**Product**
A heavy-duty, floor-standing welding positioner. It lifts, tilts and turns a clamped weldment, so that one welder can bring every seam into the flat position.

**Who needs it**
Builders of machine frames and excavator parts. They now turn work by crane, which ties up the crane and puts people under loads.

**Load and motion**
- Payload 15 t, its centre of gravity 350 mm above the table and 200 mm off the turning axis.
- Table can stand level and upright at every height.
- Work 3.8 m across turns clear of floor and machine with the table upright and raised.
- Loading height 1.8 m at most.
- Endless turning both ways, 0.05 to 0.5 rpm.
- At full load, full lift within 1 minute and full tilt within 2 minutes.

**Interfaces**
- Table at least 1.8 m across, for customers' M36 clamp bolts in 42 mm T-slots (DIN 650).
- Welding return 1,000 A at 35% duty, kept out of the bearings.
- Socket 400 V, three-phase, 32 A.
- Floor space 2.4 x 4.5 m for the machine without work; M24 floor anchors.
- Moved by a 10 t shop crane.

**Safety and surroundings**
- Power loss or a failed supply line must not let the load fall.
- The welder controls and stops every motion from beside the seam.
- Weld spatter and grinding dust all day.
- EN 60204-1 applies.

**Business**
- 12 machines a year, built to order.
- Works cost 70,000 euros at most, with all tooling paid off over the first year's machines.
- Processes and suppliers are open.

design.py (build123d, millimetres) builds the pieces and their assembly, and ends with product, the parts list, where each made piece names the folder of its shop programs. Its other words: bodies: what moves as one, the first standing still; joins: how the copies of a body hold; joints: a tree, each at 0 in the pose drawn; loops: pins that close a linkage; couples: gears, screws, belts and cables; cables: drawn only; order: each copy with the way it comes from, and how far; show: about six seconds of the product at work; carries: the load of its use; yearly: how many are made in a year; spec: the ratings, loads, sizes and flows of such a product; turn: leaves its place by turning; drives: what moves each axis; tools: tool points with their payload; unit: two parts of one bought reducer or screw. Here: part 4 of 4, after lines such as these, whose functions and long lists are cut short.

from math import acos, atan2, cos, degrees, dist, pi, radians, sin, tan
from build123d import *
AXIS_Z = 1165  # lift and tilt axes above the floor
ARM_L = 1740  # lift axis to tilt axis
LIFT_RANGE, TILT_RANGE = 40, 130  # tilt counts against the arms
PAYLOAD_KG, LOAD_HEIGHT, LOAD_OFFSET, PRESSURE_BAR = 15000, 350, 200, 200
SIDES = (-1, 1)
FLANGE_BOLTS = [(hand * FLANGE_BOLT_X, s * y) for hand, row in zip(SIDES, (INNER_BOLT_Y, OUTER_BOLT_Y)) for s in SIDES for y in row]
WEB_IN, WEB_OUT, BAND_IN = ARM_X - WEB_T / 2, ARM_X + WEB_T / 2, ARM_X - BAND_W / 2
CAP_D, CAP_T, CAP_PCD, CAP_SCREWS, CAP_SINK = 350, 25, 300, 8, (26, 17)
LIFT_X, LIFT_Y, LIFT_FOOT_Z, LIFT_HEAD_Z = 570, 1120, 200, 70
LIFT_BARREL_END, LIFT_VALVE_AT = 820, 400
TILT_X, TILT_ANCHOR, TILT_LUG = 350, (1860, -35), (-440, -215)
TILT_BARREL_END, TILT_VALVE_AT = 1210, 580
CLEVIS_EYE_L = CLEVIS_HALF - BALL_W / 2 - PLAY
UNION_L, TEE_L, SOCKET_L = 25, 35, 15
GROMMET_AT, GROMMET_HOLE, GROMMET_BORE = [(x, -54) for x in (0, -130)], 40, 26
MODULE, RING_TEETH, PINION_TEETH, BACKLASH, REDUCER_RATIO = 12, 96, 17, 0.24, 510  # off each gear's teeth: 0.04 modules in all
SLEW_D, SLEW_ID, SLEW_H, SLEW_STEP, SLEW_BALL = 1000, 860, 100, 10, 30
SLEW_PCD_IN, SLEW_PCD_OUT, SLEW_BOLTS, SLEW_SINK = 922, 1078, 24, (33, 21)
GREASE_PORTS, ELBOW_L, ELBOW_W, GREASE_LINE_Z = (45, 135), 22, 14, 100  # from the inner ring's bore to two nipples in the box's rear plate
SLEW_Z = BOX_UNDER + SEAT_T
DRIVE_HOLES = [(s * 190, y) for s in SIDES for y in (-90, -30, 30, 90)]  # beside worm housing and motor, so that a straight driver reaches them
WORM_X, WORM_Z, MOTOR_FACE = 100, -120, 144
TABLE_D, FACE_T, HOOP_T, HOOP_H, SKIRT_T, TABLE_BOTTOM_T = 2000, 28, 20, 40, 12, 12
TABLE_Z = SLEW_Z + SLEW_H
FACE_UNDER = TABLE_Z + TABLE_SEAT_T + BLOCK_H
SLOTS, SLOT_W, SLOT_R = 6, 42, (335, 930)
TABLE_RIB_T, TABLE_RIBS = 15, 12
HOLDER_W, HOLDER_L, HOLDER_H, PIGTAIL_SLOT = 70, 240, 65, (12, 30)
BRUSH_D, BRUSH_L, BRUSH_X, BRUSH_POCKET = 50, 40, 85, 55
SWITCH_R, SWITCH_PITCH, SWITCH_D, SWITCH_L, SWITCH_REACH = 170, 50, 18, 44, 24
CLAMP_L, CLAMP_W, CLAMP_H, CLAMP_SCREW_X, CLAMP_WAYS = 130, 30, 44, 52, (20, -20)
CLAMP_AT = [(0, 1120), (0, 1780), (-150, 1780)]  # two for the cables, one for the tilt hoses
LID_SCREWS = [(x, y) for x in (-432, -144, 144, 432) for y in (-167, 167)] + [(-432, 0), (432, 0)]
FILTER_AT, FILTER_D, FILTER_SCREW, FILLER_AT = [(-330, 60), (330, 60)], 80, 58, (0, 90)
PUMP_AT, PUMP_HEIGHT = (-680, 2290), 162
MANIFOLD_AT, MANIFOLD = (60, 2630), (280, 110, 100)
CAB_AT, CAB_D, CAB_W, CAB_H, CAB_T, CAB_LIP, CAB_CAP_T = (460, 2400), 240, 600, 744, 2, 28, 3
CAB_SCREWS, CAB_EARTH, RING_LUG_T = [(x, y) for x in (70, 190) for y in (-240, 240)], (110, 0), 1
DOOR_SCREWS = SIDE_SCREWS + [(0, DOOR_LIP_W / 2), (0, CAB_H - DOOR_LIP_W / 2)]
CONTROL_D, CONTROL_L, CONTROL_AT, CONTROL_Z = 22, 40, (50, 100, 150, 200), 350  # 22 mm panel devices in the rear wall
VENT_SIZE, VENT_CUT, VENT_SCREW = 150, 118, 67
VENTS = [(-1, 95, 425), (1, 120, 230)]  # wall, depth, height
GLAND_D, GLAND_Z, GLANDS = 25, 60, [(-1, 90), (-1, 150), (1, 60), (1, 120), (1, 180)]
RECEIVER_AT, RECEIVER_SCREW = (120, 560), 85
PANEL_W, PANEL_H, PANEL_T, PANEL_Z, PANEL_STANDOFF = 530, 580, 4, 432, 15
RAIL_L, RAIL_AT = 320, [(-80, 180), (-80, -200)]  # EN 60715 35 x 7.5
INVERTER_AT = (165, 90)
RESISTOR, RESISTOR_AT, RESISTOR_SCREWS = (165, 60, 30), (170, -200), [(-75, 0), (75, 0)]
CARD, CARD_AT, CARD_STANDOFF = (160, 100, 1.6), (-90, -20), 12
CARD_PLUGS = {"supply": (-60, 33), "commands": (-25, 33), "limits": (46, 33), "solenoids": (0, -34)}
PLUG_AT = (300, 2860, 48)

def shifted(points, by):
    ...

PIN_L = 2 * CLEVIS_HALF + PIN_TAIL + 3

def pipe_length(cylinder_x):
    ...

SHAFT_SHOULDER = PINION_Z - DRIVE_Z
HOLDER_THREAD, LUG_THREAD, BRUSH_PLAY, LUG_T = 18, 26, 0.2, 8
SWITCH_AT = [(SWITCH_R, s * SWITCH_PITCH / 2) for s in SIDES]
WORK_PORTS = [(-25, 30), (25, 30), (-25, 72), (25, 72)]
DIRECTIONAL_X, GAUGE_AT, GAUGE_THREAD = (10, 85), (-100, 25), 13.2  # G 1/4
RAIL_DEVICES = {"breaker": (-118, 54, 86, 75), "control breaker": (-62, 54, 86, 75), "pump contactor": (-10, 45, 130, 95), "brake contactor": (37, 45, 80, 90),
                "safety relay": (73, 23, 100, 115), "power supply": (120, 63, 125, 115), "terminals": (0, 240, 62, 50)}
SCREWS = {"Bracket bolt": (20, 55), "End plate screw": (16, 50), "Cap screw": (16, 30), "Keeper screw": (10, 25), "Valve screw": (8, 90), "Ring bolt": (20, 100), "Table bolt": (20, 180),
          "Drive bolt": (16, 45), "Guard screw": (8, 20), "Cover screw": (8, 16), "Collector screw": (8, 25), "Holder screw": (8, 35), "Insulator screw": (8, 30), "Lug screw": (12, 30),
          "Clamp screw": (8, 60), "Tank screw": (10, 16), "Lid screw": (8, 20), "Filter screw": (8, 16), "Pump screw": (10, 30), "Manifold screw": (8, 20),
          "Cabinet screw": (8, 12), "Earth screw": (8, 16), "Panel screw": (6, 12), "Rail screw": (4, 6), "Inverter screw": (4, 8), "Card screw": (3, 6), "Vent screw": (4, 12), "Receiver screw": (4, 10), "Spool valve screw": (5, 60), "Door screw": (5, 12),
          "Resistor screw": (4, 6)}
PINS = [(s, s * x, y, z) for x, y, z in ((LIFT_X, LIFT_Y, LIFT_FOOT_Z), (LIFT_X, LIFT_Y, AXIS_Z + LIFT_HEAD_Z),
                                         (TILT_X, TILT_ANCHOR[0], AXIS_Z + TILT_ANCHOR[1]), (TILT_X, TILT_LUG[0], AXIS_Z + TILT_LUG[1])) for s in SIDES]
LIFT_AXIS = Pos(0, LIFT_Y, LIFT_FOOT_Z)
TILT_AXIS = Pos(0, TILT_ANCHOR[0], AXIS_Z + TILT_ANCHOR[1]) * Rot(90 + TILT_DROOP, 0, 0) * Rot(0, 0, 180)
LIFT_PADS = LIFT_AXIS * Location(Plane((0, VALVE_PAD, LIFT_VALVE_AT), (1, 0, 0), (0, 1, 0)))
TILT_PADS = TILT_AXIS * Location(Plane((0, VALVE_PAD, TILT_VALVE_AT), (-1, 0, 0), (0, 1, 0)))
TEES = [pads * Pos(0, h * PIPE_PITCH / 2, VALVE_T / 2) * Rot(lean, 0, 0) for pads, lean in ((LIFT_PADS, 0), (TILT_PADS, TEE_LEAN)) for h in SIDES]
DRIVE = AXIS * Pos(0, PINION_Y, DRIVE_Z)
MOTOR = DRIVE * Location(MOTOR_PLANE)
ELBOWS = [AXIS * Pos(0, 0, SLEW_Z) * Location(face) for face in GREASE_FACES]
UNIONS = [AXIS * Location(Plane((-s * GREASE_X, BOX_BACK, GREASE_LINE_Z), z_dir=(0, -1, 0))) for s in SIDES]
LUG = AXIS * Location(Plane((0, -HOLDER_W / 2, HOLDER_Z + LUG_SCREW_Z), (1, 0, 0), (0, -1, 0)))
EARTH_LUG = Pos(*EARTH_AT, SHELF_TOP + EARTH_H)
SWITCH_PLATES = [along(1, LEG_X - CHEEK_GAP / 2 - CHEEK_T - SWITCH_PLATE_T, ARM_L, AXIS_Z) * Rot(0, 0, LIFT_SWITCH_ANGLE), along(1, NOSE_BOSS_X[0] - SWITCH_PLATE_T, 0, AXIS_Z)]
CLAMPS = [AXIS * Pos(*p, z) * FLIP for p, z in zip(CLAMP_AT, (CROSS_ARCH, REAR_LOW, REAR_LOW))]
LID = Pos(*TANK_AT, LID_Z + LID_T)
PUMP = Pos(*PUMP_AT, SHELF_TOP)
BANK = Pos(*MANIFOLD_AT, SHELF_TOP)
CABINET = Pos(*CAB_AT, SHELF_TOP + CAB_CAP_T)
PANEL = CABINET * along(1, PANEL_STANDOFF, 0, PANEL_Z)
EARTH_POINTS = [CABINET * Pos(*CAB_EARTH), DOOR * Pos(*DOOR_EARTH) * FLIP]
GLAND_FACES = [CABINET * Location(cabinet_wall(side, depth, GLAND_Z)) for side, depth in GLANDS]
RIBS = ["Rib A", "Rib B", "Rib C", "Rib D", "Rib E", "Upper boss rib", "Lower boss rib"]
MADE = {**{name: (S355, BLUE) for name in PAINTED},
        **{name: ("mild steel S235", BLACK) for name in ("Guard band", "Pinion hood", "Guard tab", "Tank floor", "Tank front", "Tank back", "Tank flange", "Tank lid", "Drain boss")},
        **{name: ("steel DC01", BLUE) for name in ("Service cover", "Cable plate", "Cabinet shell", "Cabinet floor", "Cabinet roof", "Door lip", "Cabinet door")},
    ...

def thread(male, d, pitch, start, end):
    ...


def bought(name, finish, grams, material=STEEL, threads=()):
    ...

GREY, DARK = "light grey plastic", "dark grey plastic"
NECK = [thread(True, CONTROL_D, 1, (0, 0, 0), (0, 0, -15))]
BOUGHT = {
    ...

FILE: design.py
    "Directional valve": bought("4/3 solenoid valve ISO 4401-03, A and B to tank in the centre, 24 V 30 W", "grey paint", 2000),
    "Pressure gauge": bought("pressure gauge 63 mm, 25 MPa, G 1/4", "chrome", 250, threads=[thread(True, GAUGE_THREAD, 1.337, (0, 0, 0), (0, 0, -11))]),
    "Sight gauge nut": {"bought": "ISO4032 M10"}, "Door nut": {"bought": "CLINCH M5"}, "Wall nut": {"bought": "CLINCH M4"}, "Wide washer": bought("washer ISO 7093 M8", "zinc steel", 6),
    "Panel standoff": {"bought": f"STANDOFF M6x{PANEL_STANDOFF}"}, "Card standoff": {"bought": f"STANDOFF M3x{CARD_STANDOFF}"},
    "Mounting rail": bought("DIN rail EN 60715 35 x 7.5", "zinc steel", 110),
    "Breaker": bought("circuit breaker 400 V 32 A, three poles", GREY, 380, "PA6"), "Control breaker": bought("circuit breaker 400 V 6 A, three poles", GREY, 380, "PA6"),
    "Pump contactor": bought("contactor 400 V 25 A with overload relay, coil 24 V", DARK, 620, "PA6"),
    "Brake contactor": bought("contactor 400 V 9 A for brake and fan, coil 24 V", DARK, 480, "PA6"), "Safety relay": bought("emergency stop safety relay 24 V", "yellow plastic", 190, "PA6"),
    "Power supply": bought("power supply 400 V to 24 V 10 A", "aluminium", 1000, "PA6"), "Terminal strip": bought("terminal strip, 36 ways with earth terminals", GREY, 450, "PA6"),
    "Inverter": bought("inverter 400 V 4 kW 9.5 A, loss 130 W, with its own fan, brake chopper and safe torque off", DARK, 3400, "PC-ABS V0"),
    "Braking resistor": bought("braking resistor 100 ohm 200 W with thermal switch", "aluminium", 480, "aluminium"),
    "Outlet filter": bought("outlet filter 150 x 150", GREY, 160, "ABS"), "Filter fan": bought("filter fan 150 x 150, 24 V 5 W", GREY, 450, "ABS"),
    "Radio receiver": bought("radio remote receiver 24 V, eight interlocked relays, analogue speed output and feedback, and stop", "yellow plastic", 600, "PA6"),
    "Radio remote": bought("wireless handset with speed knob and display", "yellow plastic", 420, "PA6"),
    "Mains plug": bought("plug IEC 60309 400 V 32 A", "red plastic", 260, "PA6"),
    "Cable gland": bought("cable gland M25 x 1.5", "black plastic", 25, "PA6", [thread(True, GLAND_D, 1.5, (0, 0, 0), (0, 0, -10))]),
    "Gland nut": bought("lock nut M25 x 1.5", "black plastic", 5, "PA6", [thread(False, GLAND_D, 1.5, (0, 0, 0), (0, 0, 6))]),
    "Isolator handle": bought("lockable rotary handle, 22 mm", "red plastic", 60, "PA6", NECK), "Speed knob": bought("speed potentiometer 10 k, 22 mm", "black plastic", 30, "PA6", NECK),
    "Reset button": bought("lit reset button 24 V, 22 mm", "green plastic", 20, "PA6", NECK), "Stop button": bought("emergency stop button 24 V, 22 mm", "red plastic", 40, "PA6", NECK),
    "Isolator": bought("main isolator switch 400 V 32 A", DARK, 130, "PA6", [thread(False, CONTROL_D, 1, (0, 0, 0), (0, 0, -14))]),
    "Panel nut": bought("lock nut M22 x 1", "black plastic", 3, "PA6", [thread(False, CONTROL_D, 1, (0, 0, 0), (0, 0, 6))]),
    **{name: {"bought": f"ISO4762 M{d}x{length}"} for name, (d, length) in SCREWS.items()}}


def of(piece, *numbers):
    """Names of copies."""
    return [f"{piece}-{k}" for k in numbers]


def every(piece, count, first=1):
    return of(piece, *range(first, first + count))


def one(*pieces):
    return [f"{piece}-1" for piece in pieces]


def half(piece, side, count=1, first=1):
    """The copies on one side, of a piece that has that many a side."""
    return every(piece, count, first + count * (side > 0))


def joined(these, those, how="weld"):
    return [[a, b, how] for a in these for b in those]


def paired(these, those, how="weld"):
    return [[a, b, how] for a, b in zip(these, those)]


# Seams are MAG fillet and bevel welds; the cabinet is TIG welded. Eye bearings and dowels are drawn at their nominal size
JOINS = []
for s in SIDES:
    leg, caps, cheeks = half("Leg", s), half("Leg cap", s, 2), half("Nose cheek", s, 4)
    feet, plates, towers = half("End foot", s) + half("Rear foot", s), half("Base clevis", s, 2), half("Tower side", s, 2)
    JOINS += joined(caps + feet + half("Middle foot", s) + every("Cross beam", 3), leg) + paired(cheeks, sorted(2 * caps)) + paired(cheeks, sorted(2 * feet))
    JOINS += joined(half("Stringer", s), of("Cross beam", 2, 3)) + joined(half("Lifting eye", s), leg + feet[:1]) + joined(half("Rear eye", s), leg + caps[1:] + feet[1:])
    JOINS += joined(plates, of("Cross beam", 1, 2) + half("Middle foot", s))
    JOINS += joined(towers, leg + half("Tower diaphragm", s) + half("Tower front", s) + half("Tower back", s) + half("Tower flange", s))
    JOINS += joined(half("Bracket cheek", s, 2), half("Bracket base", s) + half("Bracket boss", s) + half("Bracket web", s, 2) + half("Bracket rib", s, 2))
    JOINS += joined(half("Pivot race", s), half("Bracket boss", s), "press") + joined(half("Circlip", s), half("Trunnion", s), "snap")
    web, band = half("Arm web", s), half("Arm band", s)
    arm_ribs = [name for rib in RIBS for name in half(rib, s)]
    JOINS += joined(web + band, arm_ribs + half("Arm end", s)) + joined(band, web + one("Deck")) + joined(half("Arm end", s), one("Rear wall"))
    JOINS += joined(web, half("Arm eye", s) + half("Rear boss", s) + half("Nose boss", s) + half("Cap pad", s) + every("Cross plate", 2) + one("Rear floor")) + joined(half("Arm eye", s), half("Rib A", s))
    JOINS += joined(half("Inner seal", s), half("Nose boss", s), "press") + joined(half("Cap seal", s), half("Cap hub", s), "press") + joined(half("Bearing inner ring", s), half("Trunnion", s), "press")
    JOINS += joined(half("Box side", s) + half("Outer box web", s), half("Trunnion boss", s) + half("Box strip", s))
    JOINS += joined(half("Box side", s) + half("Outer box web", s) + half("Inner box web", s), one("Box top", "Box front", "Box rear") + every("Box cross plate", 2))
JOINS += paired(every("Clevis eye", 16), every("Base clevis", 4) + every("Lift clevis", 4) + every("Tilt clevis", 4) + ["Outer box web-1", "Inner box web-1", "Inner box web-2", "Outer box web-2"])
JOINS += joined(every("Shelf gusset", 3), ["Cross beam-3", "Shelf-1"]) + [["Shelf-1", "Cross beam-3", "weld"], ["Nameplate-1", "Tower side-1", "glue"]]
JOINS += joined(every("Cross plate", 2), one("Deck", "Soffit") + every("Lift clevis", 4)) + joined(every("Lift clevis", 4), one("Deck"))
JOINS += joined(every("Tilt clevis", 4), one("Deck", "Rear wall", "Rear floor")) + joined(one("Rear wall"), one("Deck", "Rear floor"))
JOINS += joined(one("Box top"), one("Box front", "Box rear", "Slewing seat", "Drive seat") + every("Box cross plate", 2)) + paired(every("Brush tab", 2), every("Inner box web", 2))
JOINS += joined(one("Slewing seat"), every("Inner box web", 2) + every("Outer box web", 2))
JOINS += paired(every("Switch plate", 2) + one("Lift cam", "Tilt cam"), ["Bracket cheek-3", "Nose boss-2", "Rear boss-2", "Trunnion boss-2"])
JOINS += paired(every("Dowel", 4), 2 * one("Slewing inner ring") + 2 * one("Slewing gear ring"), "press")
JOINS += paired(every("Guard tab", 4), of("Guard band", 2, 1, 1, 2)) + joined(every("Guard tab", 2, 5), one("Pinion hood"))
JOINS += joined(one("Table face"), one("Table hoop", "Table skirt", "Table hub") + every("Bolt block", SLOTS) + every("Inner table rib", SLOTS) + every("Outer table rib", TABLE_RIBS))
JOINS += joined(one("Table seat"), every("Bolt block", SLOTS) + one("Table bottom")) + joined(one("Table skirt"), every("Outer table rib", TABLE_RIBS) + one("Table bottom", "Table hoop"))
JOINS += paired(every("Inner table rib", SLOTS), every("Bolt block", SLOTS)) + joined(every("Inner table rib", SLOTS), one("Table hub"))
JOINS += joined(every("Slot channel", SLOTS), one("Table face")) + paired(every("Channel plate", 2 * SLOTS), 2 * every("Slot channel", SLOTS)) + joined(every("Channel plate", SLOTS, SLOTS + 1), one("Table seat"))
JOINS += joined(every("Door lip", 2), one("Cabinet shell")) + paired(every("Door lip", 2), one("Cabinet floor", "Cabinet roof")) + paired(of("Door nut", 7, 8), every("Door lip", 2), "press")
JOINS += joined(one("Tank front", "Tank back"), one("Tank floor", "Tank flange")) + joined(one("Tank front", "Drain boss"), one("Tank back")) + joined(one("Cabinet shell"), one("Cabinet floor", "Cabinet roof"))
JOINS += paired(every("Eye bearing", 8), [name for piece in ("Lift barrel", "Lift rod", "Tilt barrel", "Tilt rod") for name in every(piece, 2)], "press")
PIPES = every("Lift pipe", 4) + every("Tilt pipe", 4)
JOINS += paired(PIPES, of("Pipe tee", 1, 1, 2, 2, 3, 3, 4, 4), "crimp") + paired(PIPES, of("Holding valve", 1, 2, 1, 2, 3, 4, 3, 4), "crimp")
JOINS += joined(every("Panel standoff", 4) + every("Door nut", 6) + every("Wall nut", 10), one("Cabinet shell"), "press") + joined(every("Card standoff", 6), one("Mounting plate"), "press") + joined(every("Grommet", 2), one("Cable plate"), "snap")
SWITCHGEAR = one("Breaker", "Control breaker", "Pump contactor", "Brake contactor", "Safety relay", "Power supply")
JOINS += joined(SWITCHGEAR, ["Mounting rail-1"], "snap") + [["Terminal strip-1", "Mounting rail-2", "snap"], ["Radio remote-1", "Cabinet roof-1", "rests"]]


def both(*pieces):
    return [name for piece in pieces for name in every(piece, 2)]


def pin_set(first, count):
    """Eyes, pins, keepers and screws of that many cylinder pins."""
    return every("Clevis eye", 2 * count, 2 * first - 1) + every("Cylinder pin", count, first) + every("Keeper", count, first) + every("Keeper screw", 2 * count, 2 * first - 1)


def barrel_set(kind, first):
    return both(f"{kind} barrel") + every("Eye bearing", 2, 2 * first - 1) + every("Holding valve", 2, first) + every("Valve screw", 8, 4 * first - 3) + every("Pipe tee", 2, first) + every(f"{kind} pipe", 4)


BODIES = {
    "base": one("Leg"),
    "arm frame": both("Arm web", "Arm band", "Arm end", *RIBS, "Arm eye", "Rear boss", "Nose boss", "Cap pad", "Cross plate", "Pivot pin", "End plate", "Inner seal", "Bearing outer ring", "Cap hub",
                      "Cap seal", "Cap flange", "Cable clamp", "Pivot ball", "Pivot shim", "Locating ring")
    + one("Deck", "Soffit", "Rear wall", "Rear floor", "Lift cam", "Hose clamp") + every("Lift clevis", 4) + every("Tilt clevis", 4)
    + every("End plate screw", 6) + every("Cap screw", 2 * CAP_SCREWS) + every("Grease nipple", 4) + pin_set(3, 4) + every("Clamp screw", 6) + ["Switch plate-2"] + of("Limit switch", 3, 4) + every("Switch nut", 4, 5),
    "tilt box": both("Box side", "Inner box web", "Outer box web", "Box cross plate", "Box strip", "Trunnion boss", "Trunnion", "Bearing inner ring", "Grommet", "Holder screw", "Brush spring", "Earth brush", "Brush tab",
                     "Circlip", "Dowel", "Grease elbow", "Grease union", "Guard band") + of("Grease nipple", 5, 6)
    + one("Box top", "Box front", "Box rear", "Slewing seat", "Drive seat", "Service cover", "Slewing inner ring", "Reducer housing", "Turn motor", "Motor brake", "Fan cowl", "Cable plate", "Pinion hood",
          "Insulator", "Brush holder", "Cable lug", "Spring washer", "Lug screw", "Tilt cam") + of("End plate", 3, 4) + every("End plate screw", 6, 7) + pin_set(7, 2) + every("Cover screw", 10)
    + every("Ring bolt", SLEW_BOLTS) + every("Drive bolt", 8) + every("Guard tab", 6) + every("Guard screw", 6) + every("Insulator screw", 4) + every("Wide washer", 6),
    "table": one("Table face", "Table hoop", "Table skirt", "Table bottom", "Table seat", "Table hub", "Collector", "Slewing gear ring") + every("Bolt block", SLOTS) + every("Inner table rib", SLOTS)
    + every("Outer table rib", TABLE_RIBS) + every("Table bolt", SLEW_BOLTS) + every("Collector screw", 3) + every("Slot channel", SLOTS) + every("Channel plate", 2 * SLOTS) + of("Dowel", 3, 4),
    "pinion": one("Reducer output", "Pinion", "Pinion plate") + both("Pinion key", "Pinion screw"),
    "rotor": one("Motor rotor"),
    "lift barrels": barrel_set("Lift", 1), "left lift rod": ["Lift rod-1", "Eye bearing-3"], "right lift rod": ["Lift rod-2", "Eye bearing-4"],
    "tilt barrels": barrel_set("Tilt", 3), "left tilt rod": ["Tilt rod-1", "Eye bearing-7"], "right tilt rod": ["Tilt rod-2", "Eye bearing-8"]}


def point(place, *local):
    return [round(c, 3) for c in (place * Pos(*local)).position]


def way(place, *local):
    return [round(b - a, 5) for a, b in zip(place.position, (place * Pos(*local)).position)]


X, Y, Z = [1, 0, 0], [0, 1, 0], [0, 0, 1]
UP, DOWN, FRONT, REAR = Z, [0, 0, -1], [0, -1, 0], Y
HANDS = {-1: "left", 1: "right"}
JOINTS = [
    {"name": "lift", "type": "hinge", "on": "base", "moves": "arm frame", "at": [0, ARM_L, AXIS_Z], "axis": [-1, 0, 0], "range": [0, LIFT_RANGE]},
    {"name": "tilt", "type": "hinge", "on": "arm frame", "moves": "tilt box", "at": [0, 0, AXIS_Z], "axis": X, "range": [0, TILT_RANGE]},
    {"name": "turn", "type": "hinge", "on": "tilt box", "moves": "table", "at": [0, 0, AXIS_Z + TABLE_Z], "axis": Z},
    {"name": "pinion", "type": "hinge", "on": "tilt box", "moves": "pinion", "at": point(DRIVE, 0, 0, SHAFT_SHOULDER), "axis": Z},
    {"name": "rotor", "type": "hinge", "on": "tilt box", "moves": "rotor", "at": point(MOTOR, 0, 0, 0), "axis": Y},
    {"name": "lift barrels", "type": "hinge", "on": "base", "moves": "lift barrels", "at": point(LIFT_AXIS, 0, 0, 0), "axis": X},
    {"name": "tilt barrels", "type": "hinge", "on": "arm frame", "moves": "tilt barrels", "at": point(TILT_AXIS, 0, 0, 0), "axis": X},
    *[{"name": f"{HANDS[s]} {kind} rod", "type": "slide", "on": f"{kind} barrels", "moves": f"{HANDS[s]} {kind} rod", "at": point(Pos(s * x, 0) * axis, 0, 0, end), "axis": way(axis, 0, 0, 1)}
      for kind, x, axis, end in (("lift", LIFT_X, LIFT_AXIS, LIFT_BARREL_END), ("tilt", TILT_X, TILT_AXIS, TILT_BARREL_END)) for s in SIDES]]
LOOPS = [{"between": [f"{HANDS[s]} {kind} rod", link], "at": [x, y, z], "axis": X} for kind, link, pins in (("lift", "arm frame", PINS[2:4]), ("tilt", "tilt box", PINS[6:])) for s, x, y, z in pins]


# ---------------------------------------------------------------- order of assembly
def put(names, direction=None, travel=0):
    return {"put": names, **({"from": list(direction), "travel": travel} if direction else {})}


def group(name, *steps):
    return {"group": name, "steps": list(steps)}


def out(side):
    return [side, 0, 0]


def eyes(first, count):
    """Each clevis eye goes into its plate from the outside of the clevis."""
    return [put([f"Clevis eye-{k}"], out(-1 if k % 2 else 1), CLEVIS_EYE_L) for k in range(first, first + count)]


def led(names, *moves):
    """Put in along several moves, each a direction and a length, counted from the place outward."""
    return {"put": names, "path": [[length * c for c in direction] for direction, length in moves]}


def pinned(k, side, pin_way, *way_out):
    """A cylinder pin, its keeper and the keeper's screws."""
    return [led([f"Cylinder pin-{k}"], *pin_way), led([f"Keeper-{k}"], (DOWN, 30), (out(-side), 50), *way_out), led(of("Keeper screw", 2 * k - 1, 2 * k), (out(-side), 50), *way_out)]


UNDER_ARMS, UNDER_REAR = [(DOWN, 550), (FRONT, 400)], [(FRONT, 300), (DOWN, 500), (REAR, 700)]
ORDER = []
for s in SIDES:
    ORDER += [group(f"{HANDS[s]} leg", put(half("Leg", s)), put(half("Leg cap", s, 2), UP, 300), put(half("End foot", s) + half("Rear foot", s) + half("Middle foot", s), DOWN, 50),
                    put(half("Rear eye", s), UP, 300), put(half("Nose cheek", s, 4) + half("Lifting eye", s), UP, 300))]
ORDER += [put(["@left leg"]), put(every("Cross beam", 3), UP, 300), put(["@right leg"], X, 700), put(every("Stringer", 2), UP, 300), put(every("Base clevis", 4), UP, 350), *eyes(1, 4),
          put(every("Shelf gusset", 3), REAR, 200), put(one("Shelf"), UP, 50)]
for s in SIDES:
    towers = half("Tower side", s, 2)
    ORDER += [put(towers[:1], UP, 100), put(half("Tower diaphragm", s), UP, 700), put(half("Tower front", s), UP, 700), put(half("Tower back", s), UP, 700), put(towers[1:], UP, 700),
              put(half("Tower flange", s), UP, 50)]
for s in SIDES:
    cheeks = half("Bracket cheek", s, 2)
    ORDER += [group(f"{HANDS[s]} bracket", put(half("Bracket base", s)), put(cheeks, UP, 50), put(half("Bracket boss", s), out(s), 200), put(half("Bracket web", s, 2), UP, 320),
                    put(half("Bracket rib", s, 2), UP, 250), *[put(["Switch plate-1"], out(-1), 50)] * (s > 0), put(half("Pivot race", s) + half("Pivot ball", s), out(-s), 200)),
              put(half("Cross key", s), UP, 30), put([f"@{HANDS[s]} bracket"], UP, 50), put(half("Bracket bolt", s, len(FLANGE_BOLTS)), UP, 70)]
for kind, first in (("Lift", 1), ("Tilt", 5)):
    for k, s in enumerate(SIDES):
        ORDER += [group(f"{HANDS[s]} {kind.lower()} cylinder", put(half(f"{kind} barrel", s) + half(f"{kind} rod", s)), put(of("Eye bearing", first + k, first + k + 2), X, 130))]
ORDER += [put(["@left lift cylinder"], UP, 300), put(["@right lift cylinder"], UP, 300), *[step for k, s in enumerate(SIDES) for step in pinned(1 + k, s, [(out(-s), PIN_L)], (UP, 300))]]
for s in SIDES:
    ORDER += [group(f"{HANDS[s]} arm", put(half("Arm web", s)), put(half("Arm band", s), out(s), 150), put(half("Arm end", s), REAR, 50), put(half("Rear boss", s) + half("Nose boss", s), out(s), 200),
                    put(half("Cap pad", s), out(s), 100), put([name for rib in RIBS for name in half(rib, s)], out(s), 200), put(half("Arm eye", s), out(s), 200),
                    *[put(one("Lift cam"), X, 100), put(["Switch plate-2"], out(-1), 50)] * (s > 0))]
ORDER += [group("arm frame", put(one("Deck")), put(every("Cross plate", 2), DOWN, 50), put(every("Lift clevis", 4), DOWN, 300), put(one("Rear wall"), REAR, 50), put(every("Tilt clevis", 4), DOWN, 450),
                *eyes(5, 8), put(one("Rear floor"), DOWN, 50), put(one("Soffit"), DOWN, 200), put(["@left arm"], out(-1), 200), put(["@right arm"], X, 200),
                *[put(half("Inner seal", s), out(s), 150) for s in SIDES], put(both("Cable clamp") + one("Hose clamp"), DOWN, 60), put(every("Clamp screw", 6), DOWN, 70),
                led(of("Switch nut", 7, 8), (REAR, 80), (out(-1), 100)), put(of("Limit switch", 3, 4), out(-1), 60), put(of("Switch nut", 5, 6), out(-1), 60)),
          put(["@arm frame"], UP, 800)]
for k, s in enumerate(SIDES):
    ORDER += [put(half("Pivot shim", s), FRONT, 250), put(half("Pivot pin", s), out(s), 350), led(half("End plate", s), (out(-s), 60), *UNDER_REAR), led(half("End plate screw", s, 3), (out(-s), 80), *UNDER_REAR),
              put(half("Grease nipple", s), out(s), 40), *pinned(3 + k, s, [(out(s), 700)], *UNDER_ARMS)]
ORDER += [
    *[group(f"{HANDS[s]} guard", put(half("Guard band", s)), put(of("Guard tab", *tabs), DOWN, 20)) for s, tabs in zip(SIDES, ((2, 3), (1, 4)))],
    group("slewing ring", put(one("Slewing inner ring", "Slewing gear ring")), put(of("Dowel", 1, 2), DOWN, 30), put(of("Dowel", 3, 4), UP, 30),
          *[put([f"Grease elbow-{k}"], way(elbow, 0, 0, 1), 20) for k, elbow in enumerate(ELBOWS, 1)]),
    group("pinion hood", put(one("Pinion hood")), put(every("Guard tab", 2, 5), DOWN, 20)),
    group("brush gear", put(one("Brush holder")), put(one("Insulator"), DOWN, 20), put(both("Wide washer"), DOWN, 20), put(both("Holder screw"), DOWN, 40), put(one("Cable lug"), FRONT, 40), put(["Spring washer-1"], FRONT, 20), put(one("Lug screw"), FRONT, 50),
          put(both("Brush spring"), UP, 120), put(both("Earth brush"), UP, 100)),
    group("gear motor", put(one("Reducer housing", "Reducer output", "Turn motor", "Motor rotor", "Motor brake", "Fan cowl")), put(["Pinion key-1"], REAR, 40), put(["Pinion key-2"], FRONT, 40),
          put(one("Pinion"), UP, 120), put(one("Pinion plate"), UP, 40), put(both("Pinion screw"), UP, 50)),
    group("tilt box", put(one("Box top")), put(one("Slewing seat"), UP, 60), put(one("Drive seat") + both("Box cross plate"), DOWN, 60), put(both("Inner box web", "Outer box web"), DOWN, 200), *eyes(13, 4),
          put(one("Box front"), FRONT, 60), put(one("Box rear"), REAR, 60), *[step for s in SIDES for step in (put(half("Box side", s), out(s), 80), put(half("Trunnion boss", s), out(s), 260))],
          put(both("Box strip"), DOWN, 60), put(both("Brush tab"), UP, 80), put(one("Tilt cam"), X, 60),
          led(both("Grease union"), (FRONT, 40), (DOWN, 400)), put(of("Grease nipple", 5, 6), REAR, 20), put(["@slewing ring"], UP, 120), put(every("Ring bolt", SLEW_BOLTS), UP, 130),
          put(["@gear motor"], DOWN, 560), put(every("Drive bolt", len(DRIVE_HOLES)), DOWN, 500),
          put(["@left guard"], out(-1), 300), put(["@right guard"], X, 300), put(["@pinion hood"], REAR, 300), put(every("Guard screw", 6), UP, 40)),
    put(["@tilt box"], UP, 700)]
for s in SIDES:
    ORDER += [put(half("Trunnion", s), out(s), 450), put(half("End plate", s, 1, 3), out(-s), 40), put(half("End plate screw", s, 3, 7), out(-s), 50),
              *[put(["Locating ring-1"], X, 150)] * (s > 0), put(half("Bearing inner ring", s) + half("Bearing outer ring", s), out(s), 150), put(half("Circlip", s), out(s), 100),
              *[put(["Locating ring-2"], X, 100)] * (s > 0),
              group(f"{HANDS[s]} cap", put(half("Cap hub", s)), put(half("Cap seal", s), out(-s), 50), put(half("Grease nipple", s, 1, 3), out(s), 20)), put([f"@{HANDS[s]} cap"], out(s), 100),
              put(half("Cap flange", s), out(s), 80), put(half("Cap screw", s, CAP_SCREWS), out(s), 60)]
for k, s in enumerate(SIDES):
    ORDER += [{**led([f"@{HANDS[s]} tilt cylinder"], (FRONT, 260), (DOWN, 400), (FRONT, 400)), "turn": {"at": point(TILT_AXIS, 0, 0, 0), "axis": X, "angle": 11}},
              *pinned(5 + k, s, [(out(-s), PIN_L), *UNDER_REAR], *UNDER_REAR), *pinned(7 + k, s, [(out(-s), PIN_L), (DOWN, 200)], (DOWN, 200))]
for kind, first, pads in (("Lift", 1, LIFT_PADS), ("Tilt", 3, TILT_PADS)):
    ORDER += [group(f"{kind.lower()} valves", put(every("Pipe tee", 2, first)), put(of(f"{kind} pipe", 1, 3), way(pads, -1, 0, 0), 30), put(of(f"{kind} pipe", 2, 4), way(pads, 1, 0, 0), 30),
                    put(of("Holding valve", first), way(pads, -1, 0, 0), 30), put(of("Holding valve", first + 1), way(pads, 1, 0, 0), 30)),
              put([f"@{kind.lower()} valves"], way(pads, 0, 0, 1), 60), put(every("Valve screw", 8, 4 * first - 3), way(pads, 0, 0, 1), 100)]
ORDER += [
    put(of("Switch nut", 1, 2), UP, 200), put(of("Limit switch", 1, 2), X, 200), put(of("Switch nut", 3, 4), X, 200),

    group("table", put(one("Table face")), put(one("Table hoop"), DOWN, 60), put(every("Slot channel", SLOTS), DOWN, 60), put(every("Channel plate", 2 * SLOTS), DOWN, 100),
          put(one("Table hub"), DOWN, 120), put(every("Inner table rib", SLOTS), DOWN, 180), put(every("Bolt block", SLOTS), DOWN, 120),
          put(one("Table seat"), DOWN, 80), put(one("Table skirt"), DOWN, 180), put(every("Outer table rib", TABLE_RIBS), DOWN, 180), put(one("Table bottom"), DOWN, 80),
          put(one("Collector"), DOWN, 40), put(every("Collector screw", 3), DOWN, 40)),
    put(["@table"], UP, 200), put(every("Table bolt", SLEW_BOLTS), UP, 220),
    put(["@brush gear"], DOWN, 600), put(every("Wide washer", 4, 3), DOWN, 500), put(every("Insulator screw", 4), DOWN, 500),
    group("cable plate", put(one("Cable plate")), put(both("Grommet"), DOWN, 20)), put(["@cable plate"], DOWN, 150), put(one("Service cover"), DOWN, 150), put(every("Cover screw", 10), DOWN, 30),
    group("tank", put(one("Tank floor")), put(one("Tank back"), UP, 50), put(one("Tank front"), FRONT, 50), put(one("Tank flange"), UP, 30),
          put(one("Sight gauge", "Drain boss"), REAR, 30), put(both("Hollow bolt") + one("Drain plug"), REAR, 40), put(both("Sight gauge nut"), FRONT, 80), put(one("Tank gasket"), UP, 30), put(one("Tank lid"), UP, 30),
          put(every("Lid screw", len(LID_SCREWS)), UP, 40), put(one("Suction filter", "Return filter", "Filler cap"), UP, 420), put(every("Filter screw", 4), UP, 30)),
    put(["@tank"], UP, 1200), put(every("Tank screw", 4), UP, 30), put(one("Pump motor", "Gear pump"), UP, 1200), put(every("Pump screw", 4), UP, 40),
    put(one("Manifold"), UP, 600), put(every("Manifold screw", 4), UP, 30), put(one("Pressure gauge") + both("Directional valve"), UP, 60), put(every("Spool valve screw", 8), UP, 70),
    put(one("Earth terminal"), UP, 30), put(["Cable lug-2"], UP, 60), put(["Spring washer-2"], UP, 60), put(one("Earth nut"), UP, 60),
    group("panel", put(one("Mounting plate")), put(every("Card standoff", 6), out(-1), 20), put(both("Mounting rail") + one("Inverter", "Braking resistor", "Relay card"), X, 30),
          put(every("Rail screw", 4) + every("Inverter screw", 4) + both("Resistor screw") + every("Card screw", 6), X, 20), put(SWITCHGEAR + one("Terminal strip"), X, 30)),
    group("cabinet", put(one("Cabinet shell")), put(both("Door lip"), X, 30), put(every("Door nut", 8), out(-1), 30), put(every("Wall nut", 4), REAR, 30), put(every("Wall nut", 6, 5), FRONT, 30),
          put(one("Cabinet floor"), DOWN, 20), put(one("Cabinet roof"), UP, 20), put(every("Panel standoff", 4), out(-1), 30),
          put(one("Outlet filter") + every("Cable gland", 2), FRONT, 40), put(one("Radio receiver") + every("Cable gland", 3, 3), REAR, 80), put(every("Vent screw", 4), FRONT, 20),
          put(both("Receiver screw"), REAR, 20), led(every("Gland nut", 2), (REAR, 80), (X, 250)), led(every("Gland nut", 3, 3), (FRONT, 80), (X, 250))),
    put(["@cabinet"], UP, 1200), *[led(names, (UP, 60), (X, 250)) for names in (one("Ring lug"), one("Earth lock washer"), every("Cabinet screw", 4) + one("Earth screw"))],
    put(["@panel"], X, 300), put(every("Panel screw", 4), X, 30), put(one("Filter fan"), REAR, 80), put(every("Vent screw", 4, 5), REAR, 20),
    put(one("Isolator handle"), REAR, 50), led(one("Isolator"), (FRONT, 30), (X, 250)), put(one("Speed knob", "Reset button", "Stop button"), REAR, 50), led(every("Panel nut", 3), (FRONT, 45), (X, 250)),
    group("door", put(one("Cabinet door")), put(["Earth screw-2"], X, 30), *[put([name], out(-1), 30) for name in ("Ring lug-2", "Earth lock washer-2", "Door earth nut-1")]),
    put(one("Door seal"), X, 20), put(["@door"], X, 80), put(every("Door screw", len(DOOR_SCREWS)), X, 20), put(one("Nameplate"), out(-1), 20), put(one("Radio remote", "Mains plug"), UP, 100)]


# ---------------------------------------------------------------- cables and hoses, their ways
def cable(d, *corners, finish="black rubber", radius=None):
    """Runs straight from corner to corner, and round each with that radius, or else 3.5 d; a corner is a body and a point."""
    points = [Vector(p) for _, p in corners]
    legs = [(b - a).normalized() for a, b in zip(points, points[1:])]
    stops = [(corners[0][0], points[0], legs[0])]
    for (body, _), p, before, after in zip(corners[1:], points[1:], legs, legs[1:]):
        reach = (radius or 3.5 * d) * tan(radians(before.get_angle(after)) / 2)
        stops += [(body, p - before * reach, before), (body, p + after * reach, after)] if reach > 1 else [(body, p, after)]
    stops += [(corners[-1][0], points[-1], legs[-1])]
    return {"d": d, "finish": finish, "through": [[body, [round(c, 1) for c in p], [round(c, 3) for c in heading]] for body, p, heading in stops]}


def on(body, *points):
    return [(body, p) for p in points]


def into_cabinet(gland, terminal, offset=(0, 0)):
    """From outside, through a gland and up to the terminal strip."""
    foot, face = RAIL_AT[1][1] - RAIL_DEVICES["terminals"][2] / 2, GLAND_FACES[gland]
    return on("base", point(face, *offset, 100), point(face, *offset, -80), point(PANEL, terminal, foot - 100, 24), point(PANEL, terminal, foot, 24))


def in_clamp(k, x, *ys):
    """Points on the line of a clamp's way."""
    x, _, z = point(CLAMPS[k], x, 0, CLAMP_H / 2)
    return on("arm frame", *[(x, y, z) for y in ys])


def along_arms(x, drop_y):
    """From the loop below the tilt box, through both clamps, to where it hangs down behind the lift axis."""
    return [("arm frame", (x, 950, 870)), *in_clamp(0, x, 1020, CLAMP_AT[0][1], 1330), *in_clamp(1, x, 1650, CLAMP_AT[1][1], drop_y)]


LOOP_Z, BUNDLE = 825, [(u, v) for u in (-3, 3) for v in (-3, 3)]
(WELD_X, MOTOR_X), (WELD_GROMMET, MOTOR_GROMMET) = CLAMP_WAYS, GROMMET_AT
WELD_RETURN = cable(24, *on("tilt box", point(LUG, 0, -55, 19), (*WELD_GROMMET, LOOP_Z - 5)), *along_arms(WELD_X, 1920),
                    *on("base", (WELD_X, 1740, 480), point(EARTH_LUG, 0, -220, 19), point(EARTH_LUG, 0, -55, 19)))
PIGTAILS = [cable(10, *on("tilt box", *[point(LUG, s * x, 4, z) for x, z in ((BRUSH_X, (BRUSH_D - HOLDER_W) / 2), (BRUSH_X, 80), (15, 80), (15, LUG_T))]), finish="copper") for s in SIDES]
MOTOR_CABLE = cable(18, *on("tilt box", point(MOTOR, -160, 0, 190), point(MOTOR, MOTOR_GROMMET[0] - WORM_X, 0, 190), (*MOTOR_GROMMET, AXIS_Z + WORM_Z), (*MOTOR_GROMMET, LOOP_Z)),
                    *along_arms(MOTOR_X, 1970), ("base", (MOTOR_X, 1820, 600)), *into_cabinet(0, -150))
BRAKE_AND_FAN = [cable(5, *on("tilt box", point(MOTOR, x, 0, 245), point(MOTOR, x, 0, z), point(MOTOR, -r, 0, z))) for x, z, r in ((-135, 304, 75), (-150, 405, 110))]
PUMP_CABLE = cable(14, *on("base", point(PUMP, 60, 90, 310), point(PUMP, 160, 90, 310), point(PUMP, 160, 200, 20), point(PUMP, 160, 540, 20)), *into_cabinet(3, -20))
SUPPLY_CABLE = cable(18, *on("base", PLUG_AT, (CAB_AT[0] + GLANDS[4][1], *PLUG_AT[1:])), *into_cabinet(4, -55))
SOLENOID_LEADS = [cable(5, *on("base", point(BANK, x, y, MANIFOLD[2] + 82), point(BANK, x, y, 220 + 8 * k), point(GLAND_FACES[2], BUNDLE[k][0], 130 + 8 * k, 100)), *into_cabinet(2, 5 + 10 * k, BUNDLE[k]))
                  for k, (x, y) in enumerate((x, y) for x in DIRECTIONAL_X for y in (-62, 62))]
SWITCH_LEADS = []
for k, p in enumerate(SWITCH_AT):
    tail, step = SWITCH_L - SWITCH_REACH, 6 * k
    SWITCH_LEADS += [cable(4, *on("base", point(SWITCH_PLATES[0], *p, tail), point(SWITCH_PLATES[0], *p, 55 + step), (945 + step, 2050, 1050), (945 + step, 2050, 900), (870, 2040 + step, 860), (870, 2000 + step, 470)),
                           *into_cabinet(1, -120 + 10 * k, BUNDLE[k])),
                     cable(4, *on("arm frame", point(SWITCH_PLATES[1], *p, tail), point(SWITCH_PLATES[1], *p, tail + 17), (WEB_IN - 6, 400, 1080 + step), (WEB_IN - 6, 1500, 1080 + step), (640, 1680, 930 + step), (640, 1900 + step, 930 + step)),
                           ("base", (640, 1750 + step, 480)), *into_cabinet(1, -100 + 10 * k, BUNDLE[k + 2]))]

GREASE_LINES = [cable(6, *on("tilt box", point(elbow, ELBOW_W, 0, ELBOW_L), point(elbow, SLEW_Z + SLEW_H / 2 - GREASE_LINE_Z, 0, ELBOW_L), point(union, 0, 0, 100), point(union, 0, 0, ELBOW_W)),
                      finish="black plastic") for elbow, union in zip(ELBOWS, UNIONS)]

# Hoses, and the least radius of each: EN 857 2SC DN10 for 33 MPa to the cylinders, 90; SAE 100R6 DN12 back to the tank, 100; SAE 100R4 DN19 for suction, 125.
HOSE_R, SUCTION_R, HOSE_LEAD = 105, 125, 170
SUCTION_PORT, RETURN_PORT = (point(LID * Pos(*p), -60, 0, 31) for p in FILTER_AT)
PUMP_IN, PUMP_OUT, TANK_PORT = point(PUMP, 0, 385, PUMP_HEIGHT + 80), point(PUMP, 80, 385, PUMP_HEIGHT), point(BANK, -50, -25, MANIFOLD[2] + UNION_L)
HOSES = [cable(28, *on("base", SUCTION_PORT, (PUMP_IN[0], *SUCTION_PORT[1:]), (*PUMP_IN[:2], SUCTION_PORT[2]), PUMP_IN), radius=SUCTION_R),
         cable(18, *on("base", PUMP_OUT, (PUMP_OUT[0] + 150, *PUMP_OUT[1:]), point(BANK, -340, 25, 40), point(BANK, -185, 25, 40)), radius=HOSE_R),
         cable(22, *on("base", TANK_PORT, (*TANK_PORT[:2], RETURN_PORT[2]), (RETURN_PORT[0] - 130, *RETURN_PORT[1:]), RETURN_PORT), radius=HOSE_R)]
for k, (tee, (y, z)) in enumerate(zip(TEES, WORK_PORTS)):
    lane = (424, 447)[k % 2]  # between tank and cabinet
    port = point(BANK, MANIFOLD[0] / 2 + UNION_L, y, z)
    if k < 2:
        run = on("base", (lane, 1640 - 70 * k, port[2])) + on("lift barrels", point(tee, 0, 0, TEE_L + HOSE_LEAD))
    else:
        x, step = CLAMP_WAYS[k - 2], 50 * (k - 2)
        run = on("base", (lane, 1740 - step, port[2]), (CLAMP_AT[2][0] + x, 1740 - step, port[2])) + in_clamp(2, x, 1970, CLAMP_AT[2][1], 1660) + on("tilt barrels", point(tee, 0, 0, TEE_L + HOSE_LEAD))
    HOSES += [cable(18, *on("base", port, (lane, *port[1:])), *run, ("lift barrels" if k < 2 else "tilt barrels", point(tee, 0, 0, TEE_L)), radius=HOSE_R)]

# The cabinet's loom: one run under the switchgear, one over the terminal strip, and a riser between them.
UPPER_RUN, LOWER_RUN, RISER = 75, -110, 85


def device(name, along_rail=0):
    place, _, height, _ = RAIL_DEVICES[name]
    return UPPER_RUN, [(RAIL_AT[0][0] + place + along_rail, RAIL_AT[0][1] - height / 2, 35)]


def strip(along_rail):
    return LOWER_RUN, [(RAIL_AT[1][0] + along_rail, RAIL_AT[1][1] + RAIL_DEVICES["terminals"][2] / 2, 24)]


def inverter(across_it):
    return LOWER_RUN, [(INVERTER_AT[0] + across_it, INVERTER_AT[1] - 128, 75)]


def card(plug):
    u, v = shifted([CARD_PLUGS[plug]], CARD_AT)[0]
    return UPPER_RUN if v > CARD_AT[1] else LOWER_RUN, [(u, v, CARD_STANDOFF + CARD[2] + 12), (u, v, 66)]


CONTROL_V = CONTROL_Z - PANEL_Z


def isolator(terminal):
    back, w = CAB_W / 2 - CAB_T - 42, CONTROL_AT[0] - PANEL_STANDOFF + 9 * terminal
    return LOWER_RUN, [(back, CONTROL_V + 15, w), (back - 25, CONTROL_V + 15, w)]


def operator(k, terminal):
    back, w = CAB_W / 2 - CONTROL_L, CONTROL_AT[k] - PANEL_STANDOFF + 5 * terminal
    return LOWER_RUN, [(back, CONTROL_V, w), (back - 20 - 4 * terminal, CONTROL_V, w)]


WALL_W = RECEIVER_AT[0] - PANEL_STANDOFF
FAN = LOWER_RUN, [(270, VENTS[1][2] - PANEL_Z + VENT_CUT / 2 - 1, WALL_W), (270, LOWER_RUN, WALL_W), (244, LOWER_RUN, WALL_W)]
RADIO = LOWER_RUN, [(CAB_W / 2, RECEIVER_AT[1] - PANEL_Z, WALL_W), (248, RECEIVER_AT[1] - PANEL_Z, WALL_W)]
BRAKING = LOWER_RUN, [(RESISTOR_AT[0] + 50, RESISTOR_AT[1] + RESISTOR[1] / 2, PANEL_T + RESISTOR[2] / 2)]
POWER = [(strip(25), isolator(-1)), (isolator(1), device("breaker", -18)), (device("breaker", -6), device("pump contactor", -14)), (device("breaker", 4), device("control breaker", -16)),
         (device("breaker", 16), inverter(-45)), (device("control breaker"), device("brake contactor", -14)), (device("control breaker", 16), device("power supply", -26)),
         (device("pump contactor", -4), strip(60)), (device("brake contactor", -4), strip(-85)), (inverter(-25), strip(-70)), (inverter(-35), BRAKING)]
CONTROL = [(device("power supply", -12), device("safety relay", -9)), (device("power supply", -6), FAN), (device("power supply"), RADIO),
           (device("power supply", 6), operator(3, 1)), (operator(3, -1), device("safety relay", -6)), (device("power supply", 12), operator(2, 1)), (operator(2, -1), device("safety relay", -3)),
           (device("safety relay"), card("supply")), (device("safety relay", 4), inverter(10)), (device("safety relay", 8), RADIO), (RADIO, device("pump contactor", 8)),
           (device("pump contactor", 16), device("power supply", 18)),
           (inverter(25), device("safety relay", -11)), (device("safety relay", 11), device("brake contactor", 8)), (device("brake contactor", 16), device("power supply", 23)),
           (operator(1, -1), inverter(-5)), (operator(1, 1), inverter(40)), (RADIO, card("commands")), (RADIO, inverter(-12)), (strip(-25), card("limits")), (card("solenoids"), strip(100))]
EARTH_WIRE = cable(5, *on("base", point(CABINET, CAB_EARTH[0] - 22, 0, 3.6), point(CABINET, PANEL_STANDOFF + 24, 0, 3.6),
                          point(PANEL, 0, RAIL_AT[1][1] - RAIL_DEVICES["terminals"][2] / 2, 24)), finish="green plastic")
DOOR_STRAP = cable(5, *on("base", point(EARTH_POINTS[1], -22, 0, 3.6), point(EARTH_POINTS[1], -50, 0, 3.6), point(PANEL, -200, LOWER_RUN, 190), point(PANEL, -190, LOWER_RUN, 24),
                          point(PANEL, *strip(-110)[1][0])), finish="green plastic")


def wire(k, d, start, end, finish):
    """Each wire has its own layer in the loom."""
    (first_run, first), (last_run, last), layer = start, end, 28 + 1.5 * k
    runs = [(first[-1][0], first_run), *[(RISER, first_run), (RISER, last_run)] * (first_run != last_run), (last[-1][0], last_run)]
    return cable(d, *on("base", *[point(PANEL, *p) for p in (*first, *[(*p, layer) for p in runs], *last[::-1])]), finish=finish)


LOOM = [wire(k, 5, *ends, "black plastic") for k, ends in enumerate(POWER)] + [wire(k + len(POWER), 3, *ends, "blue plastic") for k, ends in enumerate(CONTROL)]
CABLES = [WELD_RETURN, *PIGTAILS, MOTOR_CABLE, *BRAKE_AND_FAN, PUMP_CABLE, SUPPLY_CABLE, *SOLENOID_LEADS, *SWITCH_LEADS, *GREASE_LINES, *HOSES, *LOOM, EARTH_WIRE, DOOR_STRAP]

product = {
    "name": "Hydraulic elevating welding positioner, 15 t",
    "yearly": 12,
    "pieces": {**{name: {"folder": name.lower().replace(" ", "_"), "material": material, "finish": finish} for name, (material, finish) in MADE.items()}, **BOUGHT},
    "bodies": BODIES,
    "joins": JOINS,
    "joints": JOINTS,
    "loops": LOOPS,
    "couples": [{"follows": "pinion", "drive": "turn", "ratio": -RING_TEETH / PINION_TEETH, "between": ["Pinion-1", "Slewing gear ring-1"]},
                {"follows": "rotor", "drive": "pinion", "ratio": REDUCER_RATIO, "between": ["Motor rotor-1", "Reducer output-1"], "unit": True}],
    # Rated and peak are both the least that they give over the range, pushing for the lift and either way for the tilt, at the relief valve's pressure; the speeds are the least that 26 L/min give.
    # Lift: lever 620 at the bottom, where the load asks 460 kN m, and 486 at the top, where it asks 380; 16 MPa at most.
    # Tilt: lever 180 to 490; the load asks 127 kN m pushing on a lever of 250 or more, and 103 pulling on 180; 16 MPa at most.
    # The counterbalance valves relieve at 1.3 times that load's pressure, and below the cylinders' rating.
    # Turn: 26.5 N m through 2,880:1 at 64% (worm 72, planets 94, open gear 95) give 49 kN m, against 29 of offset load and 3 of bearing friction.
    # The worm does not lock itself: the brake holds 170 kN m, and the braking resistor takes the 0.15 kW that the falling load gives back over a turn.
    "drives": [{"joint": "lift", "by": ["Lift barrel-1", "Lift rod-1"], "rated": 470000, "peak": 470000, "speed": 0.7, "brake": True},
               {"joint": "tilt", "by": ["Tilt barrel-1", "Tilt rod-1"], "rated": 130000, "peak": 130000, "speed": 1, "brake": True},
               {"joint": "turn", "by": ["Turn motor-1", "Motor rotor-1"], "rated": 42000, "peak": 60000, "speed": 3, "brake": True}],
    "tools": [{"on": "Table face-1", "at": [LOAD_OFFSET, 0, AXIS_Z + FACE_UNDER + FACE_T + LOAD_HEIGHT], "payload_kg": PAYLOAD_KG}],
    "carries": [{"on": ["Table face-1"], "newtons": round(PAYLOAD_KG * 9.81)}],
    # Rails: 400 V three-phase, 32 A, from the plug by 5 x 6 mm2 through isolator and breaker; behind the 6 A breaker, brake, fan and the supply of 24 V, 10 A.
    # Earth: from the plug to the strip's earth terminals, from there to a screw of its own through cabinet and base, by a strap to the door, and by a core of each motor cable.
    # Pump motor, 18.5 A: pump contactor and overload relay, 4 x 4 mm2; it runs only while a lift or tilt button is held.
    # Turn motor, 8.5 A (14 A peak): inverter, 4 x 2.5 mm2 screened. Braking resistor, 7.5 A peak: the inverter's chopper, 2 x 1.5 mm2.
    # Its brake, 0.3 A, and fan, 0.2 A: brake contactor, on two pairs of the motor cable; the inverter's relay and a contact of the safety relay lie in series with its coil.
    # Four solenoids, 1.25 A each: relays K1 to K4 of the card, 2 x 0.75 mm2. Four limit switches: the card's inputs, 3 x 0.34 mm2, behind a fuse of 0.5 A; each drops its relay.
    # Radio receiver, 0.2 A: commands to card and pump contactor, lift or tilt but never both; latched run and the handset's speed to the inverter, and its actual speed back to the display.
    # The cabinet's speed knob sets the top of the handset's range, at the inverter's second analogue input. Cabinet fan, 0.2 A: 24 V rail.
    # Stop button, radio stop and reset: safety relay, which cuts the pump contactor, the card's supply, the inverter's torque and the brake contactor, so that the brake falls in.
    # Welding return, 1,000 A at 35% duty: collector, two brushes and their pigtails, 240 mm2 to the earth terminal; it bypasses all bearings.
    "cables": CABLES,
    "order": ORDER,
    "show": [{"move": {"tilt": 33}, "seconds": 0.6}, {"move": {"lift": 33}, "seconds": 1}, {"move": {"tilt": 85}, "seconds": 0.7}, {"move": {"turn": 180}, "seconds": 1.6, "steady": True},
             {"move": {"lift": LIFT_RANGE}, "seconds": 0.4}, {"move": {"tilt": TILT_RANGE}, "seconds": 0.6}, {"move": {"tilt": 33}, "seconds": 0.9}, {"move": {"lift": 0}, "seconds": 0.8},
             {"move": {"tilt": 0}, "seconds": 0.4}],
    "spec": {"grams": 8400000, "volts": 400, "watts": 13500,
             # The tank breathes through its filler; the pipes carry the pump's pressure.
             "loads": [{"in": name, "bar": 0.05} for name in one("Tank lid", "Tank flange", "Tank gasket")] + [{"in": name, "bar": PRESSURE_BAR} for name in one("Lift pipe", "Tilt pipe")],
             "flows": [{"of": "oil", "bar": PRESSURE_BAR, "in": point(tee, 0, 0, TEE_L - SOCKET_L - 2), "out": point(tee, pipe_length(x) + TEE_L - SOCKET_L + 2, 0, 0), "bore": 10}
                       for tee, x in ((TEES[0], LIFT_X), (TEES[2], TILT_X))]},
}
